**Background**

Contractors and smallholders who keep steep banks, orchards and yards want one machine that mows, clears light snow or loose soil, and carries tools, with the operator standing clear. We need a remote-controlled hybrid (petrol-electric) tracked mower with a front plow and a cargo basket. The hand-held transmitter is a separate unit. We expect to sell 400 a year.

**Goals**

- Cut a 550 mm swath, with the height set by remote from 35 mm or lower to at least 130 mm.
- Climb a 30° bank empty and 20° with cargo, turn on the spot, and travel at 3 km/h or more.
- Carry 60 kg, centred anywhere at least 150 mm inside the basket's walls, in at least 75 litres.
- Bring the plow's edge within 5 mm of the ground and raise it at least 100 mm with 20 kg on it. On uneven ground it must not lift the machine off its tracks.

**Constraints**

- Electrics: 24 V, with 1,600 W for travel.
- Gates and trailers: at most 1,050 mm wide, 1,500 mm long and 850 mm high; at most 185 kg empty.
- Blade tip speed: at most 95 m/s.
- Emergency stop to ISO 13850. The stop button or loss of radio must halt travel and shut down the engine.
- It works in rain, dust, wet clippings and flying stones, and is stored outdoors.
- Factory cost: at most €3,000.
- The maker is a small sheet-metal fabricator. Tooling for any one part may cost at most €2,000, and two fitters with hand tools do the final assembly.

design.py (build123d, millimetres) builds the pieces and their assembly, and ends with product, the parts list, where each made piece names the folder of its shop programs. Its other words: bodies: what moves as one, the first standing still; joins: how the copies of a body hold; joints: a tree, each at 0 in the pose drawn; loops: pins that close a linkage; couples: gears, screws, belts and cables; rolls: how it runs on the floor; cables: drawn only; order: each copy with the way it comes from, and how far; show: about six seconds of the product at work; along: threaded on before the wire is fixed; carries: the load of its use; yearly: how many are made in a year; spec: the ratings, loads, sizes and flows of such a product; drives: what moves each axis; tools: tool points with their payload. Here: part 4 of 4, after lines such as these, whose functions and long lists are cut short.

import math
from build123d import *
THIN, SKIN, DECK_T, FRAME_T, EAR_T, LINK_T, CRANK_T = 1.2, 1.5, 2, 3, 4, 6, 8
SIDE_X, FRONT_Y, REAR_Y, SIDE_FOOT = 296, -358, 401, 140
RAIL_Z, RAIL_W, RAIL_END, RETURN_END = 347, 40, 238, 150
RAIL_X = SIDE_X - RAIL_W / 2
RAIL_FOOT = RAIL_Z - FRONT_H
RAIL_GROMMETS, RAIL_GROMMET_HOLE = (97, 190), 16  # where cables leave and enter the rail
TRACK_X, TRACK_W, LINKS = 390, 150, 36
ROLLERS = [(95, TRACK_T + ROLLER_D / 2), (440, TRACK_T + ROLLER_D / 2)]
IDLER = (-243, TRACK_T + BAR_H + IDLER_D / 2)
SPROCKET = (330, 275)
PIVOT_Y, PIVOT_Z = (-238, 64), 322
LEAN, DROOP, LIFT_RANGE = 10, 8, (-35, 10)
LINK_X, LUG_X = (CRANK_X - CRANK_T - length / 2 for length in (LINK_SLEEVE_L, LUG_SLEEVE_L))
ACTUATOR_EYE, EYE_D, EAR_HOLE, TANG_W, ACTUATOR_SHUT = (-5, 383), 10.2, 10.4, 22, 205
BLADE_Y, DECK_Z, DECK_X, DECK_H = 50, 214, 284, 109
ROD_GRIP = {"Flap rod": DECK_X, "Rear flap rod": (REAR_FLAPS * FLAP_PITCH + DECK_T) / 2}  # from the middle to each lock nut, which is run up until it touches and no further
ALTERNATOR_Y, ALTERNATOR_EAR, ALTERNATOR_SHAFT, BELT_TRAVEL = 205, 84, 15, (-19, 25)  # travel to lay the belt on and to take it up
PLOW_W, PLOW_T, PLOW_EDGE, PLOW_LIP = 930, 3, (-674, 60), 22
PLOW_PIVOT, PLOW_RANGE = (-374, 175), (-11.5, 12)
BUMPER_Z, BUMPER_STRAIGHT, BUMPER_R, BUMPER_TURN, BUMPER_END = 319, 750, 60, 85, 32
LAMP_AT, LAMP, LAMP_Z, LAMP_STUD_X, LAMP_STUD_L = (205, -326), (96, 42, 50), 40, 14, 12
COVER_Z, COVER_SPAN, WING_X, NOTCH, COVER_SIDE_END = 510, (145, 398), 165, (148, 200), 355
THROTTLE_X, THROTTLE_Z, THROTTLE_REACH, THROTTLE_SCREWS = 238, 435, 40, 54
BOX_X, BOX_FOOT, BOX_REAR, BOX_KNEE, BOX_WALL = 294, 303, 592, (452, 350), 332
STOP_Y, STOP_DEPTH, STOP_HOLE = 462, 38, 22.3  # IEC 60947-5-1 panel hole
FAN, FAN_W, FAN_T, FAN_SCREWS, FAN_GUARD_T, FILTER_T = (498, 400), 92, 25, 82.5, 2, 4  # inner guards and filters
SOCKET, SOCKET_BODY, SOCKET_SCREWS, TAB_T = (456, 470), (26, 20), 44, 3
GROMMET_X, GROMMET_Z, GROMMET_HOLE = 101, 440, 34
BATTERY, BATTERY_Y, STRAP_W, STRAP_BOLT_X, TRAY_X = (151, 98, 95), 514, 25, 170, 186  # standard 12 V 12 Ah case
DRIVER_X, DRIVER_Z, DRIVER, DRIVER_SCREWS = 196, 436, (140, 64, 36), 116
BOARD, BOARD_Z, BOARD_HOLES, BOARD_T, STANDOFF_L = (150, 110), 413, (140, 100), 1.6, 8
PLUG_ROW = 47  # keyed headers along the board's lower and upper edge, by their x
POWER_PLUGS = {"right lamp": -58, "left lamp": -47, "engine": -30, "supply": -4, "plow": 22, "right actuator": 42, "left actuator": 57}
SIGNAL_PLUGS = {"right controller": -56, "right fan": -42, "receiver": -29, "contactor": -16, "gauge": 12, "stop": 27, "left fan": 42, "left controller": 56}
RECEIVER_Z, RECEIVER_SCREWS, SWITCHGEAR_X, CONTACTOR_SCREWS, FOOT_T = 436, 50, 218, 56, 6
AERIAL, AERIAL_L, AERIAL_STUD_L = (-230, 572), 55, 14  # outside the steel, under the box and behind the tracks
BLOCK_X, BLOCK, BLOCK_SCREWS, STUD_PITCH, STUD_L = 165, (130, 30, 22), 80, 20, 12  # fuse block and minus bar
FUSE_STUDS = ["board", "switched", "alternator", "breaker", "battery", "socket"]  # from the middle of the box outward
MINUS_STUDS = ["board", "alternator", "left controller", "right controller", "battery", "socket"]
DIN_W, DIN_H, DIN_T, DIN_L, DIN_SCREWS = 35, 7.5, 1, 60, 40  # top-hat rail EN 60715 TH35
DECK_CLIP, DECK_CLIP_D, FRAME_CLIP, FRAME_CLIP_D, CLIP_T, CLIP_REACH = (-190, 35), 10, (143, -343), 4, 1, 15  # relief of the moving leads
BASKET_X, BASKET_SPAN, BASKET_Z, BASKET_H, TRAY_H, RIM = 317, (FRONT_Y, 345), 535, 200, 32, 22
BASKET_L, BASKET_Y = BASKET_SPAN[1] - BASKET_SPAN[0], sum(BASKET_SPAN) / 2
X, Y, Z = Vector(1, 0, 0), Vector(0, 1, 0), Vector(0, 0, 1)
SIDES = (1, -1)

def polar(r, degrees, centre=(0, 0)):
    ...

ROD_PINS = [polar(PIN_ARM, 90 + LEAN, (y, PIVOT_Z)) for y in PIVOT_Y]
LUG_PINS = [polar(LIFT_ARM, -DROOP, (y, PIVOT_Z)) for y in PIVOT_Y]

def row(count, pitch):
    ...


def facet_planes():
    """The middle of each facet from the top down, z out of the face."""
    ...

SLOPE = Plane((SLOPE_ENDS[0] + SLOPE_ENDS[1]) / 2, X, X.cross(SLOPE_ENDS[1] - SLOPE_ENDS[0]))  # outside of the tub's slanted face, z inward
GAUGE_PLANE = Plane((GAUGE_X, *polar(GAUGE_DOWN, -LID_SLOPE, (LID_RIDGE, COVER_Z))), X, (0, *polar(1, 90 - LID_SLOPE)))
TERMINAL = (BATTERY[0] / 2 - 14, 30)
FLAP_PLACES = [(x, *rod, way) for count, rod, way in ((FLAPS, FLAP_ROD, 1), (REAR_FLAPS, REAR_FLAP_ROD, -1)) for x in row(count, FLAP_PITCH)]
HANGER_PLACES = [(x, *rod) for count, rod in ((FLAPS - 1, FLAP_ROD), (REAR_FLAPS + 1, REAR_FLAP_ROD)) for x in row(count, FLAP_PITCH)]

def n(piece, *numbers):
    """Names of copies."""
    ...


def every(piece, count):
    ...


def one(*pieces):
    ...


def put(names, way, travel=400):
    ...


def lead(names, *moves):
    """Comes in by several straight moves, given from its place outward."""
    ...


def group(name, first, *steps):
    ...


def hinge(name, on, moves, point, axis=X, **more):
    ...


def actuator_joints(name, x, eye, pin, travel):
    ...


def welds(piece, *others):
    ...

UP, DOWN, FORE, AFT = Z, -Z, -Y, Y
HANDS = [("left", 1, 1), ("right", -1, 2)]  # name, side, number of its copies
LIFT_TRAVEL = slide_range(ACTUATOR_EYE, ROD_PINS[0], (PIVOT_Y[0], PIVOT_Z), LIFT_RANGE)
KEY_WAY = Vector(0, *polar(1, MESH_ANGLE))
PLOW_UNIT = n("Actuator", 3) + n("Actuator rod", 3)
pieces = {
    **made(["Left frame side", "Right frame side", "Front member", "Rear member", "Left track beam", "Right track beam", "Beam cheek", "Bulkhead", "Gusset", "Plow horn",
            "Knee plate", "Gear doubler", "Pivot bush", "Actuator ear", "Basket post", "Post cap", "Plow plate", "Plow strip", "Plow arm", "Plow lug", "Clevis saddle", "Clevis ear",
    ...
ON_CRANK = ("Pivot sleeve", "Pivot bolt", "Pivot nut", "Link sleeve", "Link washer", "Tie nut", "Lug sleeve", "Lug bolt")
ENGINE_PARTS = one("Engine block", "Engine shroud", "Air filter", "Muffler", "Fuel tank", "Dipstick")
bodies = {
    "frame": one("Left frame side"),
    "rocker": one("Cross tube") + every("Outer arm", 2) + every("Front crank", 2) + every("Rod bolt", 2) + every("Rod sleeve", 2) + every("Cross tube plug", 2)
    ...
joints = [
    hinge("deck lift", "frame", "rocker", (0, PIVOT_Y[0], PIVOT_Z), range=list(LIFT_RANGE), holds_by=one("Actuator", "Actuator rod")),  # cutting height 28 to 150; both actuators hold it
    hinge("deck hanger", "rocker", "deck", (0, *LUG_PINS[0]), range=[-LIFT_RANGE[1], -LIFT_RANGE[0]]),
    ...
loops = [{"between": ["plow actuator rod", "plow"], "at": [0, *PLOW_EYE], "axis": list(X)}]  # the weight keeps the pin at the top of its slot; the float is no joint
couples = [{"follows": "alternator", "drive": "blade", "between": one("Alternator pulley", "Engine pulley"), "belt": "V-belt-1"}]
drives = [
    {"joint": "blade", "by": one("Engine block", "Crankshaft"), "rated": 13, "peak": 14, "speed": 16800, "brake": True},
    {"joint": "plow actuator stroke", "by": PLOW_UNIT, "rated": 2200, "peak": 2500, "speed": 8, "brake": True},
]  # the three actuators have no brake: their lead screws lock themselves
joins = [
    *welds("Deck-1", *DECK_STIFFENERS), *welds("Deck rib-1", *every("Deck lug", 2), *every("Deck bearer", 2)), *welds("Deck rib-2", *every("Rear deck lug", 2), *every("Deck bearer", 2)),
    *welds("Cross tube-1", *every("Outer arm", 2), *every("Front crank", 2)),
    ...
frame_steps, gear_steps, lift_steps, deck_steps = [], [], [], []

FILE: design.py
for hand, s, k in HANDS:
    out, flank, beam, a, b = X * s, f"{hand.title()} frame side-1", f"{hand.title()} track beam-1", 2 * k - 1, 2 * k
    gussets = n("Gusset", a, b) + n("Large gusset", k) + n("Outrigger", k)
    bodies |= {
        f"{hand} sprocket": [f"{piece}-{k}" for piece in ("Output shaft", "Sprocket key", "Sprocket hub", "Sprocket", "Hub washer", "Castle nut", "Split pin")]
        + n("Sprocket screw", *range(4 * k - 3, 4 * k + 1)),
        f"{hand} idler": n("Idler", k) + n("Bearing outer ring", 8 + a, 8 + b),
        f"{hand} rear crank": n("Rear crank", k) + n("Tie bolt", k) + [f"{piece}-{b}" for piece in ON_CRANK],
        f"{hand} tie bar": n("Tie bar", k), f"{hand} actuator": n("Actuator", k), f"{hand} actuator rod": n("Actuator rod", k),
    }
    joints += [
        hinge(f"{hand} sprocket", "frame", f"{hand} sprocket", (s * TRACK_X, *SPROCKET)),
        hinge(f"{hand} idler", "frame", f"{hand} idler", (s * TRACK_X, *IDLER)),
        hinge(f"{hand} rear crank", "frame", f"{hand} rear crank", (s * RAIL_X, PIVOT_Y[1], PIVOT_Z), range=list(LIFT_RANGE)),
        hinge(f"{hand} tie bar", "rocker", f"{hand} tie bar", (s * LINK_X, *ROD_PINS[0]), range=[-LIFT_RANGE[1], -LIFT_RANGE[0]]),
        *actuator_joints(f"{hand} actuator", s * RAIL_X, ACTUATOR_EYE, ROD_PINS[0], LIFT_TRAVEL),
    ]
    loops += [{"between": list(pair), "at": [s * x, *pin], "axis": list(X)} for *pair, x, pin in (
        (f"{hand} actuator rod", "rocker", RAIL_X, ROD_PINS[0]), (f"{hand} tie bar", f"{hand} rear crank", LINK_X, ROD_PINS[1]), ("deck", f"{hand} rear crank", LINK_X, LUG_PINS[1]))]
    couples.append({"follows": f"{hand} idler", "drive": f"{hand} sprocket", "between": n("Idler", k) + n("Sprocket", k), "belt": f"Track-{k}"})
    drives += [  # 2.55 N m x 32 x 0.9; 94 rpm gives 3.85 km/h
        {"joint": f"{hand} sprocket", "by": n("Gear case", k) + n("Output shaft", k), "rated": 73, "peak": 146, "speed": 562, "brake": True},
        {"joint": f"{hand} actuator stroke", "by": n("Actuator", k) + n("Actuator rod", k), "rated": 2200, "peak": 2500, "speed": 8, "brake": True},
    ]
    joins += [
        *welds(flank, "Front member-1", "Rear member-1", beam, f"Knee plate-{k}", f"Gear doubler-{k}", f"Plow horn-{k}", f"Basket post-{k}",
               *gussets, *n("Pivot bush", a, b), *n("Actuator ear", a, b), f"Rail floor-{k}", *n("Rail rib", a, b)),
        *welds(beam, f"Beam cheek-{k}", f"Bulkhead-{k}", f"Gear doubler-{k}", *gussets), *welds("Rear member-1", f"Knee plate-{k}"),
        *welds(f"Rail floor-{k}", "Front member-1", *n("Rail rib", a, b)), *welds(f"Beam cheek-{k}", f"Bulkhead-{k}"),
        *welds(f"Basket post-{k}", f"Post cap-{k}"), *welds(f"Plow arm-{k}", f"Plow strip-{k}"),
        *[[name, f"Idler-{k}", "press"] for name in n("Bearing outer ring", 8 + a, 8 + b)], *[[name, flank, "snap"] for name in n("Rail grommet", k, k + 2)],
    ]
    frame_steps += [
        put(beam, out), put(f"Beam cheek-{k}", DOWN), put(f"Bulkhead-{k}", DOWN), put(f"Gear doubler-{k}", out), put(gussets, out), put(f"Knee plate-{k}", AFT),
        put(f"Rail floor-{k}", -out, 100), put(n("Rail rib", a, b), -out, 100),
        put(f"Plow horn-{k}", out), put(n("Pivot bush", a, b), out), put(n("Actuator ear", a, b), UP), put(f"Basket post-{k}", out), put(f"Post cap-{k}", UP),
    ]
    bearing = lambda j: n("Bearing outer ring", j) + n("Bearing inner ring", j)
    # wheel, sleeve and spacers go in on a slave pin, which the axle bolt pushes out
    axle_steps = lambda j: [put(f"Axle bolt-{j}", out), *[lead(f"{piece}-{j}", out * -40, DOWN * 300) for piece in ("Axle washer", "Axle nut")]]
    for place, j, axle in zip(("middle", "rear"), (a, b), ROLLERS):
        roller, near, far = f"{hand} {place} roller", 2 * j - 1, 2 * j
        bodies[roller] = n("Roller hub", j) + n("Roller cup", near, far) + n("Bearing outer ring", near, far)
        joints.append(hinge(roller, "frame", roller, (s * TRACK_X, *axle)))
        couples.append({"follows": roller, "drive": f"{hand} sprocket", "between": n("Roller cup", near) + n("Sprocket", k), "belt": f"Track-{k}"})
        joins += welds(f"Roller hub-{j}", *n("Roller cup", near, far)) + [[name, f"Roller hub-{j}", "press"] for name in n("Bearing outer ring", near, far)]
        gear_steps += [
            group(roller, f"Roller hub-{j}", put(f"Roller cup-{near}", out), put(f"Roller cup-{far}", -out), put(bearing(far), -out), put(f"Roller sleeve-{j}", out), put(bearing(near), out)),
            put(f"@{roller}", DOWN), put(n("Roller spacer", near, far), DOWN), *axle_steps(j),
        ]
    gearmotor = [f"{piece}-{k}" for piece in ("Gear case", "Track motor", "Motor brake", "Output shaft")]
    gear_steps += [
        group(f"{hand} tensioner", f"Tension fork-{k}", put(f"Tension bolt-{k}", FORE), *[put(f"Tension nut-{3 * k - j}", AFT) for j in (2, 0, 1)]),
        lead(f"@{hand} tensioner", FORE * 40, DOWN * 300),
        group(f"{hand} idler", f"Idler-{k}", put(bearing(8 + b), -out), put(f"Idler sleeve-{k}", out), put(bearing(8 + a), out)),
        put(f"@{hand} idler", DOWN), put(n("Idler spacer", a, b), DOWN), *axle_steps(4 + k),
        lead(gearmotor, out * -150, UP * 400), put(n("Gear case bolt", *range(4 * k - 3, 4 * k + 1)), out), put(f"Sprocket key-{k}", KEY_WAY),
        group(f"{hand} sprocket", f"Sprocket hub-{k}", put(f"Sprocket-{k}", -out), put(n("Sprocket screw", *range(4 * k - 3, 4 * k + 1)), -out)),
        put(f"@{hand} sprocket", out), put(f"Hub washer-{k}", out), put(f"Castle nut-{k}", out), put(f"Split pin-{k}", KEY_WAY, 40),
        put(n("Rail grommet", k, k + 2), UP), put(n("Pivot sleeve", a, b), out),
        group(f"{hand} actuator", n("Actuator", k) + n("Actuator rod", k), put(n("Eye sleeve", k) + n("Rod sleeve", k), out)), put(f"@{hand} actuator", UP),
        lead(f"Eye bolt-{k}", out * -60, UP * 300), put(f"Eye nut-{k}", out),
    ]
    inside = lambda names, travel=30, way=DOWN: lead(names, out * -travel, way * 400)
    lift_steps += [
        inside(f"Rear crank-{k}"), put(n("Pivot bolt", a, b), out), inside(n("Pivot nut", a, b), 40), put(n("Rod bolt", k) + n("Tie bolt", k), out),
        inside(n("Link sleeve", a, b), 45), inside(f"Tie bar-{k}", 40), inside(n("Link washer", a, b)), inside(n("Tie nut", a, b)),
    ]
    deck_steps += [inside(n("Lug sleeve", a, b), way=UP), inside(n("Lug bolt", a, b), 20, UP)]


def both(piece, way=1, count=1, travel=400):
    """Steps for the copies of each side, which come from outside, or from inside for way=-1."""
    return [put(n(piece, *range(count * (k - 1) + 1, count * k + 1)), X * s * way, travel) for _, s, k in HANDS]


FACET_WAYS = [facet.z_dir for facet in facet_planes()[::2]]
order = [
    {"put": ["Left frame side-1"]}, put("Front member-1", FORE), put("Rear member-1", AFT), put("Right frame side-1", -X), *frame_steps, *gear_steps,
    group("rocker", "Cross tube-1", *both("Front crank"), *both("Outer arm")), put("@rocker", UP), *both("Cross tube plug"), *lift_steps,
    group("deck", "Deck-1", put(every("Deck rib", 2), UP), put(every("Deck lug", 2) + every("Rear deck lug", 2), UP), put(every("Deck bearer", 2), UP),
          put(every("Deck knee", 4), DOWN), put(every("Rod hanger", len(HANGER_PLACES)), DOWN), put(every("Guard nut", 4), UP),
          put("Deck clip-1", UP), put("Clip bolt-1", UP), put("Clip nut-1", DOWN), put(ENGINE_PARTS + one("Crankshaft"), UP), put(every("Engine bolt", 3), DOWN),
          put(one("Alternator", "Alternator rotor"), UP), put(every("Alternator bolt", 2), DOWN), lead(one("Crank key", "Alternator key"), X * 12, DOWN * 200),
          put(one("Engine pulley", "Alternator pulley"), DOWN), put("Pulley washer-1", DOWN), put("Pulley nut-1", DOWN),
          {"put": ["V-belt-1"], "in_place": "wound"},  # laid on with the alternator slid forward, then tensioned
          put("Belt guard-1", DOWN), put(every("Guard bolt", 4), DOWN),
          group("blade hub", "Blade hub-1", put(every("Blade dowel", 2), DOWN)), put("@blade hub", DOWN), put("Blade-1", DOWN), put("Blade washer-1", DOWN), put("Blade bolt-1", DOWN),
          put(every("Flap", len(FLAP_PLACES)), DOWN), put(one(*ROD_GRIP), X, 700), put(n("Rod nut", 1, 3), X), put(n("Rod nut", 2, 4), -X)),
    group("rear box", "Box tub-1", put("Left box side-1", X), put("Right box side-1", -X), put("Gutter-1", AFT), put(every("Clinch nut", 2), DOWN),
          put(every("Standoff", 4), FORE), put(every("Grommet", 2), FORE), put("Receiver-1", FORE), put(every("Receiver screw", 2), AFT), put(every("Receiver nut", 2), FORE),
          put("Control board-1", AFT), put(every("Board screw", 4), AFT), put("Aerial-1", DOWN), put("Aerial nut-1", UP),
          put(one("Fuse block", "Minus bar"), SLOPE.z_dir), put(every("Block screw", 4), -SLOPE.z_dir),
          put(every("Motor controller", 2), AFT), put(every("Controller screw", 4), FORE), put("Charge socket-1", X), put(every("Socket screw", 2), X), lead(every("Socket nut", 2), X * -12, UP * 200),
          *[put(every(piece, 2), AFT * 0.8 + UP * 0.6) for piece in ("Dust filter", "Fan", "Fan guard")], *both("Fan screw", count=4), *both("Fan nut", -1, 4, 40),
          put(one("Breaker rail", "Contactor"), UP), put(every("Rail screw", 2), UP), put(every("Rail nut", 2), DOWN), put("Breaker-1", UP),
          put(every("Contactor screw", 2), DOWN), put(every("Contactor nut", 2), UP)),
    put("@rear box", AFT), put(every("Box bolt", 4), AFT),
    *[lead(f"Box nut-{k}", FORE * 13, X * aside, FORE * 15, DOWN * 400) for k, aside in ((1, 60), (4, -60))], lead(n("Box nut", 2, 3), FORE * 28, DOWN * 400),
    put("@deck", DOWN, 600), *deck_steps,
    {"put": every("Track", 2), "in_place": "wound"},  # levered over the wheels with the idler drawn back, then tensioned
    group("battery strap", "Battery strap-1", put("Battery pad-1", DOWN)),
    put("Battery tray-1", UP), put("Battery-1", UP), put("Battery-2", UP), put("@battery strap", UP), put(every("Strap bolt", 2), UP), put(every("Strap nut", 2), DOWN),
    group("lid", "Lid-1", *[put(n("Hinge base", k) + n("Hinge leaf", k), UP) for k in (1, 2)], put(every("Hinge nut", 4), DOWN),
          put(one("Stop bezel", "Stop button"), UP), put("Stop contacts-1", DOWN), put("Voltage gauge-1", GAUGE_PLANE.z_dir),
          put(one("Latch body", "Lid knob"), AFT), put("Latch nut-1", FORE), put("Latch cam-1", FORE), put("Latch screw-1", FORE)),
    put("@lid", UP), put(every("Hinge screw", 4), FORE, 100),
    group("cover", "Cover-1", put(one("Throttle base", "Throttle lever"), FORE), put(every("Throttle screw", 2), FORE), put(every("Throttle nut", 2), AFT)),
    put("@cover", UP), put(every("Cover bolt", 2), UP),
    *[lead(f"{hand.title()} basket leg-1", UP * 25, X * s * 300) for hand, s, _ in HANDS], put(every("Foot bolt", 2), UP),
    *[lead(f"Foot nut-{k}", DOWN * 62, X * s * -82, UP * 400) for _, s, k in HANDS],
    *[put(n("Lamp", k) + n("Lamp lens", k), UP) for k in (1, 2)], lead(every("Lamp nut", 4), DOWN * 14, AFT * 40),
    put("Frame clip-1", FORE), put("Clip bolt-2", DOWN, 40), lead("Clip nut-2", UP * 14, AFT * 55, UP * 300),
    put("Lamp hoods-1", FORE), put(every("Hood bolt", 2), UP), lead(every("Hood nut", 2), DOWN * 14, AFT * 40),
    group("bumper", "Bumper-1", put("Clevis saddle-1", FORE), put(every("Clevis ear", 2), FORE), *[put(f"Tube plug-{k}", (*polar(1, 90 + s * (BUMPER_TURN - 90)), 0)) for _, s, k in HANDS]),
    put("@bumper", FORE), put(every("Bumper sleeve", 4), FORE), put(n("Bumper bolt", 1, 4), FORE),
    *[lead(f"Bumper nut-{k}", AFT * 20, X * aside, AFT * 40) for k, aside in ((1, 20), (4, -20))], put(n("Bumper bolt", 2, 3), FORE), put(n("Bumper nut", 2, 3), AFT, 50),
    group("plow", "Push tube-1", *both("Plow lug"), *both("Plow arm"), put(every("Plow strip", 2), FORE), put("Plow plate-1", FACET_WAYS[0]),
          *[put(n(piece, a, a + 1), way * s) for piece, s in (("Plow bolt", 1), ("Plow nut", -1)) for a, way in zip((1, 3), FACET_WAYS)]),
    group("plow actuator", PLOW_UNIT, put("Eye sleeve-3", X)), put("@plow actuator", FORE),
    put("@plow", FORE), *[step for piece in ("Push tube plug", "Plow sleeve", "Plow pivot washer", "Plow pivot bolt") for step in both(piece)], *both("Plow pivot nut", -1, travel=40),
    put("Float sleeve-1", X, 80), *both("Float washer", travel=80), put(["Eye bolt-3", "Float bolt-1"], X, 80), put(n("Eye nut", 3, 4), -X, 80),
    group("basket tray", "Basket floor-1", put(every("Floor bar", 2), DOWN)), put("@basket tray", UP), put(every("Seat bolt", 4), UP),
    lead(n("Seat nut", 1, 2), DOWN * 14, FORE * 300), lead(n("Seat nut", 3, 4), DOWN * 11.5, FORE * 60),
    put(every("Basket end", 2), UP), put(every("Basket side", 2), UP),
    *[step for k, way, aside in ((1, X, FORE), (2, -X, FORE), (3, AFT, X), (4, FORE, X), (5, X, FORE), (6, X, AFT), (7, -X, FORE), (8, -X, AFT))
      for step in (put(f"Wall bolt-{k}", way, 50), lead(f"Wall nut-{k}", way * -40, aside * 30, UP * 300))],
    put(n("Wall bolt", *range(9, 13)), UP), put(n("Wall nut", *range(9, 13)), DOWN, 60),
]


def cable(d, finish, *corners):
    """Runs from corner to corner with bends of four diameters; a corner (x, y, z, body) lies on that body, any other on the frame."""
    points, owners = [Vector(c[:3]) for c in corners], [c[3] if len(c) > 3 else "frame" for c in corners]
    ways = [(b - a).normalized() for a, b in zip(points, points[1:])]
    through = [(owners[0], points[0], ways[0])]
    for owner, point, before, after in zip(owners[1:], points[1:], ways, ways[1:]):
        reach = 4 * d * math.tan(math.radians(before.get_angle(after) / 2))
        through += [(owner, point - before * reach, before), (owner, point + after * reach, after)]
    through.append((owners[-1], points[-1], ways[-1]))
    return {"d": d, "finish": finish, "through": [[owner, [round(v, 1) for v in point], [round(v, 3) for v in way]] for owner, point, way in through]}


def plug(name, reach):
    """From a header on the control board straight out to y = reach."""
    x, z = (POWER_PLUGS[name], BOARD_Z - PLUG_ROW) if name in POWER_PLUGS else (SIGNAL_PLUGS[name], BOARD_Z + PLUG_ROW)
    return (x, REAR_Y + STANDOFF_L + BOARD_T, z), (x, reach, z)


def socket(s, offset, reach):
    """From a socket of the motor controller on side s straight out to y = reach."""
    return (s * (DRIVER_X + offset), REAR_Y + SKIN + DRIVER[2] + 2, DRIVER_Z), (s * (DRIVER_X + offset), reach, DRIVER_Z)


def stud(s, name):
    """The top of a stud of the fuse block (1) or the minus bar (-1)."""
    names = FUSE_STUDS if s > 0 else MINUS_STUDS
    return tuple(SLOPE.from_local_coords((s * (BLOCK_X + row(len(names), STUD_PITCH)[names.index(name)]), 0, SKIN + BLOCK[2] + STUD_L)))


def through_grommet(s, dx, dz, inside, outside):
    return [(s * (GROMMET_X + dx), y, GROMMET_Z + dz) for y in (inside, outside)]


def down_to_rail(s, lane):
    """Over the track motor, down in front of it and through the rail's top."""
    x, y = s * (RAIL_X + 3.8 * (lane - 1)), RAIL_GROMMETS[1]
    return [(s * (150 + 6 * lane), 340, 476), (s * (200 + 6 * lane), 228 - 6 * lane, 476), (x, y, 430), (x, y, 320)]


def through_deck_clip(dx, dy):
    """Down to the deck in front of its rear rib, and forward through the clip."""
    x, y, z = DECK_CLIP[0] + dx, BLADE_Y + DECK_CLIP[1], DECK_Z + CLIP_T + DECK_CLIP_D / 2
    return [(x, y + 75 - dy, z + 100, "deck"), (x, y + 40 - dy, z, "deck"), (x, y - 40 + dy, z, "deck")]


# Supply: two 12 V 12 Ah batteries in series, 24 V. Each pole has one lead, to the fuse block and to the minus bar, where all returns end.
#   The 28 V 54 A alternator (80 A fuse) and the charging socket (5 A fuse) lie on the battery's side of the breaker, so the alternator never loses its battery.
# Main rail, 24 V 80 A: fuse block -> breaker -> contactor -> both motor controllers (33 A each, 70 A peak) and the starter (40 A), 10 mm2.
#   Track motors: phases 3 x 4 mm2, and Hall sensors with brake (24 V 0.8 A) in one lead, from the controller of their side.
#   The starter's return is the alternator's minus lead, with an earth strap to the crankcase. Its voltage is taken to be that of the rail
#   The breaker is the main switch: off or tripped, it takes the board's supply too, so the ignition is earthed and the engine stops.
# Auxiliary rail, 24 V behind the breaker, 15 A fuse in the block, 2.5 mm2: through the board's master relay to the relays that reverse the deck actuators
#   (2 x 2.5 A) and the plow actuator (2.5 A), and by a 5 A fuse to those for the lamps (2 x 0.6 A) and the starter solenoid; one more earths the ignition at rest.
#   That relay's second pole feeds the solenoid that holds the engine's brake off (0.6 A), so the brake comes on whenever the ignition is earthed.
#   Fans (2 x 0.13 A) with the voltage gauge, the stop circuit and the contactor's coil each have a resettable fuse of 0.5 A.
# Logic rail, 5 V 0.5 A from the board's regulator: microcontroller, receiver, and the speed commands to the controllers.
# The stop button has two contacts: one lies in the contactor's coil, the other in the master relay's hold and all relay coils. Pressed, it cuts drives, actuators
#   and starter, drops the brakes and earths the ignition. So does loss of signal. Twisting it out starts nothing: the master relay has lost its hold, and only
#   a new press of the transmitter's start button, with the sticks centred, pulls it in again (ISO 13850).
# Leads to deck, plow and lid hang free from their last grommet, clip or plug: the corners beyond it only draw the slack
# Each bundle has a cable tie behind its grommet as relief; ties, lugs and the leads' plugs are not drawn
RED, BLACK = "red rubber", "black rubber"
POST_X, POST_Z = BATTERY[0] / 2 + TERMINAL[0], BOX_FOOT + 2 * SKIN + BATTERY[2] + 8
POLE_Y, LINK_Y = BATTERY_Y - TERMINAL[1], BATTERY_Y + TERMINAL[1]
BREAKER_IN, BREAKER_OUT = [(SWITCHGEAR_X, BATTERY_Y + 31 * k, BOX_FOOT + SKIN + DIN_H + 45) for k in (-1, 1)]
STUD_IN, STUD_OUT = [(-SWITCHGEAR_X, BATTERY_Y + 12 * k, BOX_FOOT + SKIN + 70) for k in (1, -1)]
PLUS, MINUS = [(s * POST_X, POLE_Y, POST_Z + 6) for s in SIDES]
above = lambda point, z: (point, (point[0], point[1], z))
hop = lambda a, b, z: (*above(a, z), *above(b, z)[::-1])
ALTERNATOR_TOP = (BLADE_Y + ALTERNATOR_Y + 26, DECK_Z + 147)
cables = [
    cable(6, BLACK, (POST_X - 5, LINK_Y, POST_Z), (5 - POST_X, LINK_Y, POST_Z)),
    cable(6, RED, *hop(PLUS, stud(1, "battery"), 455)),
    cable(6, BLACK, *hop(MINUS, stud(-1, "battery"), 455)),
    cable(6, RED, *hop(stud(1, "breaker"), BREAKER_IN, 400)),
    cable(6, RED, *hop(BREAKER_OUT, stud(1, "switched"), 425)),
    cable(6, RED, *hop(stud(1, "switched"), STUD_IN, 446)),
    cable(6, RED, *above(STUD_OUT, DRIVER_Z), *socket(-1, 22, 470)[:1]),
    cable(6, RED, *above(STUD_OUT, 455), (-120, 512, 455), (120, 512, 455), *socket(1, 22, 490)[::-1]),
    cable(6, BLACK, stud(-1, "right controller"), (-175, 495, 392), *socket(-1, 8, 495)[::-1]),
    cable(6, BLACK, *above(stud(-1, "left controller"), 424), *socket(1, 8, 505)[::-1]),
    cable(4, RED, *above(stud(1, "board"), 385), *plug("supply", 445)[::-1]),
    cable(4, BLACK, *above(stud(-1, "board"), 385), *plug("supply", 452)[::-1]),
    cable(3, RED, (BOX_X - 22, *SOCKET), *above(stud(1, "socket"), SOCKET[1])[::-1]),
    cable(3, BLACK, (BOX_X - 22, SOCKET[0] + 6, SOCKET[1]), (200, SOCKET[0] + 6, SOCKET[1]), (120, 495, 482), (-120, 495, 482), *above(stud(-1, "socket"), 482)[::-1]),
    cable(4, BLACK, *plug("contactor", 432), (-120, 452, 476), (-175, 470, 455), (-175, 480, 340), (17 - SWITCHGEAR_X, 502, 340)),
    cable(5, BLACK, *plug("stop", 440), (85, 470, 470), (60, 520, 455), (0, 515, 432, "lid"), (0, STOP_Y, 436, "lid"), (0, STOP_Y, COVER_Z - STOP_DEPTH, "lid")),
    cable(3, BLACK, *plug("gauge", 432), (-30, 440, 490), (-60, 550, 440), (-125, 540, 430), (*GAUGE_PLANE.from_local_coords((0, 0, -48)), "lid"), (*GAUGE_PLANE.from_local_coords((0, 0, -18)), "lid")),
    cable(3, BLACK, *plug("receiver", 432), *through_grommet(-1, -8, 8, 440, 375), (-60, 375, RECEIVER_Z), (-55, 393, RECEIVER_Z), (-28, 393, RECEIVER_Z)),
    cable(3, BLACK, (-36, 393, RECEIVER_Z + 10), (-58, 393, RECEIVER_Z + 10), (-62, 364, 440), *through_grommet(-1, -10, -6, 462, 364)[::-1], (-165, 545, 445),
          *above((*AERIAL, BOX_FOOT + AERIAL_STUD_L), 415)[::-1]),  # aerial lead
    cable(6, RED, *above(stud(1, "alternator"), GROMMET_Z), *through_grommet(1, -7, 0, 470, 350), (70, 215, 480), (8, 205, 440), *[(*p, "deck") for p in above((8, *ALTERNATOR_TOP), 410)[::-1]]),
    cable(6, BLACK, *above(stud(-1, "alternator"), 431), *through_grommet(1, -2, -9, 475, 372), (60, 330, 440), (40, 215, 465), (-8, 215, 420),
          *[(*p, "deck") for p in above((-8, *ALTERNATOR_TOP), 400)[::-1]]),
    cable(6, RED, *above(STUD_OUT, 444), *through_grommet(-1, -7, 0, 480, 340), (-80, 205, 475), (-100, 215, 305), *through_deck_clip(-2, 0),
          (-192, 20, 300, "deck"), (-141, 20, 300, "deck")),
    cable(4, BLACK, *plug("engine", 445), *through_grommet(-1, -2, -9, 450, 372), (-72, 340, 440), (-70, 195, 465), (-92, 205, 315), *through_deck_clip(3, 6),
          (-182, 20, 325, "deck"), (-141, 20, 325, "deck")),
    cable(6, BLACK, (0, ALTERNATOR_TOP[0] - 14, 355, "deck"), (0, 190, 364, "deck"), (0, BLADE_Y + 87, 350, "deck")),  # earth strap
    cable(4, BLACK, *plug("plow", 440), *through_grommet(1, -8, 8, 445, 378), *down_to_rail(1, 2), (282, 110, 322), (282, 80, 339.5), (282, -275, 339.5),
          (282, -328, 314), (190, -324, 310), *[(FRAME_CLIP[0], y, RAIL_FOOT - CLIP_T - FRAME_CLIP_D / 2) for y in (-302, -370)], (135, -430, 255),
          (70, -400, 253, "plow actuator"), (21, -400, 253, "plow actuator")),
    cable(5, BLACK, (THROTTLE_X + 7, COVER_SPAN[0] - THROTTLE_REACH + 7, THROTTLE_Z - 25), (THROTTLE_X + 2, 116, 385), (205, 90, 360), (205, 20, 455),
          (195, -40, 340, "deck"), (180, -110, 325, "deck"), (150, -110, 325, "deck")),  # throttle wire
]
for hand, s, k in HANDS:
    cables += [
        cable(9, BLACK, *socket(s, -12, 480), *through_grommet(s, 7, -4, 480, 385), (s * 120, 332, 428)),
        cable(4, BLACK, *socket(s, -42, 462), *through_grommet(s, 8, 6, 462, 380), (s * 120, 318, 443)),
        cable(3, BLACK, *plug(f"{hand} controller", 432), (s * 110, 462, 470), *socket(s, -56, 468)[::-1]),
        cable(3, BLACK, *plug(f"{hand} fan", 426), (s * 150, 432, 478), (s * 240, 470, 478), *above((s * (BOX_X - 18), FAN[0], FAN[1] + FAN_W / 2), 478)[::-1]),
        cable(4, BLACK, *plug(f"{hand} actuator", 440), *through_grommet(s, 2, 10, 445, 378), *down_to_rail(s, 1), (s * RAIL_X, RAIL_GROMMETS[0], 318), (s * RAIL_X, RAIL_GROMMETS[0], 385),
              (s * RAIL_X, 40, 440), (s * RAIL_X, 5, 435, f"{hand} actuator"), (s * RAIL_X, ACTUATOR_EYE[0] - 14, 435, f"{hand} actuator")),
        cable(4, BLACK, *plug(f"{hand} lamp", 447), *through_grommet(s, -3, 11, 452, 378), *down_to_rail(s, 0), (s * 266, 110, 322), (s * 266, 80, 339.5), (s * 266, -275, 339.5), (s * 266, -322, 328),
              (s * 226, -322, 322), (s * 218, -278, 326), (s * 212, -278, RAIL_Z + LAMP_Z), (s * 210, LAMP_AT[1] + LAMP[1] / 2 - 6, RAIL_Z + LAMP_Z)),
    ]

product = {
    "name": "Tracked remote-controlled mower with plow and basket",
    "yearly": 400,
    "pieces": pieces,
    "bodies": bodies,
    "joins": joins,
    "joints": joints,
    "loops": loops,
    "couples": couples,
    "drives": drives,
    "tools": [{"on": "Basket floor-1", "at": [0, BASKET_Y, BASKET_Z + THIN], "payload_kg": 60}, {"on": "Plow plate-1", "at": [0, *PLOW_EDGE], "payload_kg": 20}],  # ratings
    "rolls": {"along": list(FORE), "wheels": [[f"{hand} rear roller", f"Roller cup-{4 * k - 1}"] for hand, _, k in HANDS], "driven_by": "left rear roller"},  # the sprockets drive the tracks, which lie between rollers and ground
    "cables": cables,
    "order": order,
    "show": [
        {"light": True, "seconds": 0.3},
        {"move": {"deck lift": LIFT_RANGE[0], "plow lift": PLOW_RANGE[1], "blade": 720}, "seconds": 1.5},
        {"move": {"left sprocket": 360, "right sprocket": 360, "blade": 2160}, "seconds": 1.8, "steady": True},
        {"move": {"deck lift": LIFT_RANGE[1], "plow lift": PLOW_RANGE[0], "blade": 2880}, "seconds": 1.5},
        {"move": {"left sprocket": 600, "right sprocket": 600}, "seconds": 1.2},
    ],
    "carries": [{"on": ["Basket floor-1"], "newtons": 600}],
    "spec": {"size": [PLOW_W, None, None], "grams": 143000, "volts": 24, "watts": 1600},
}
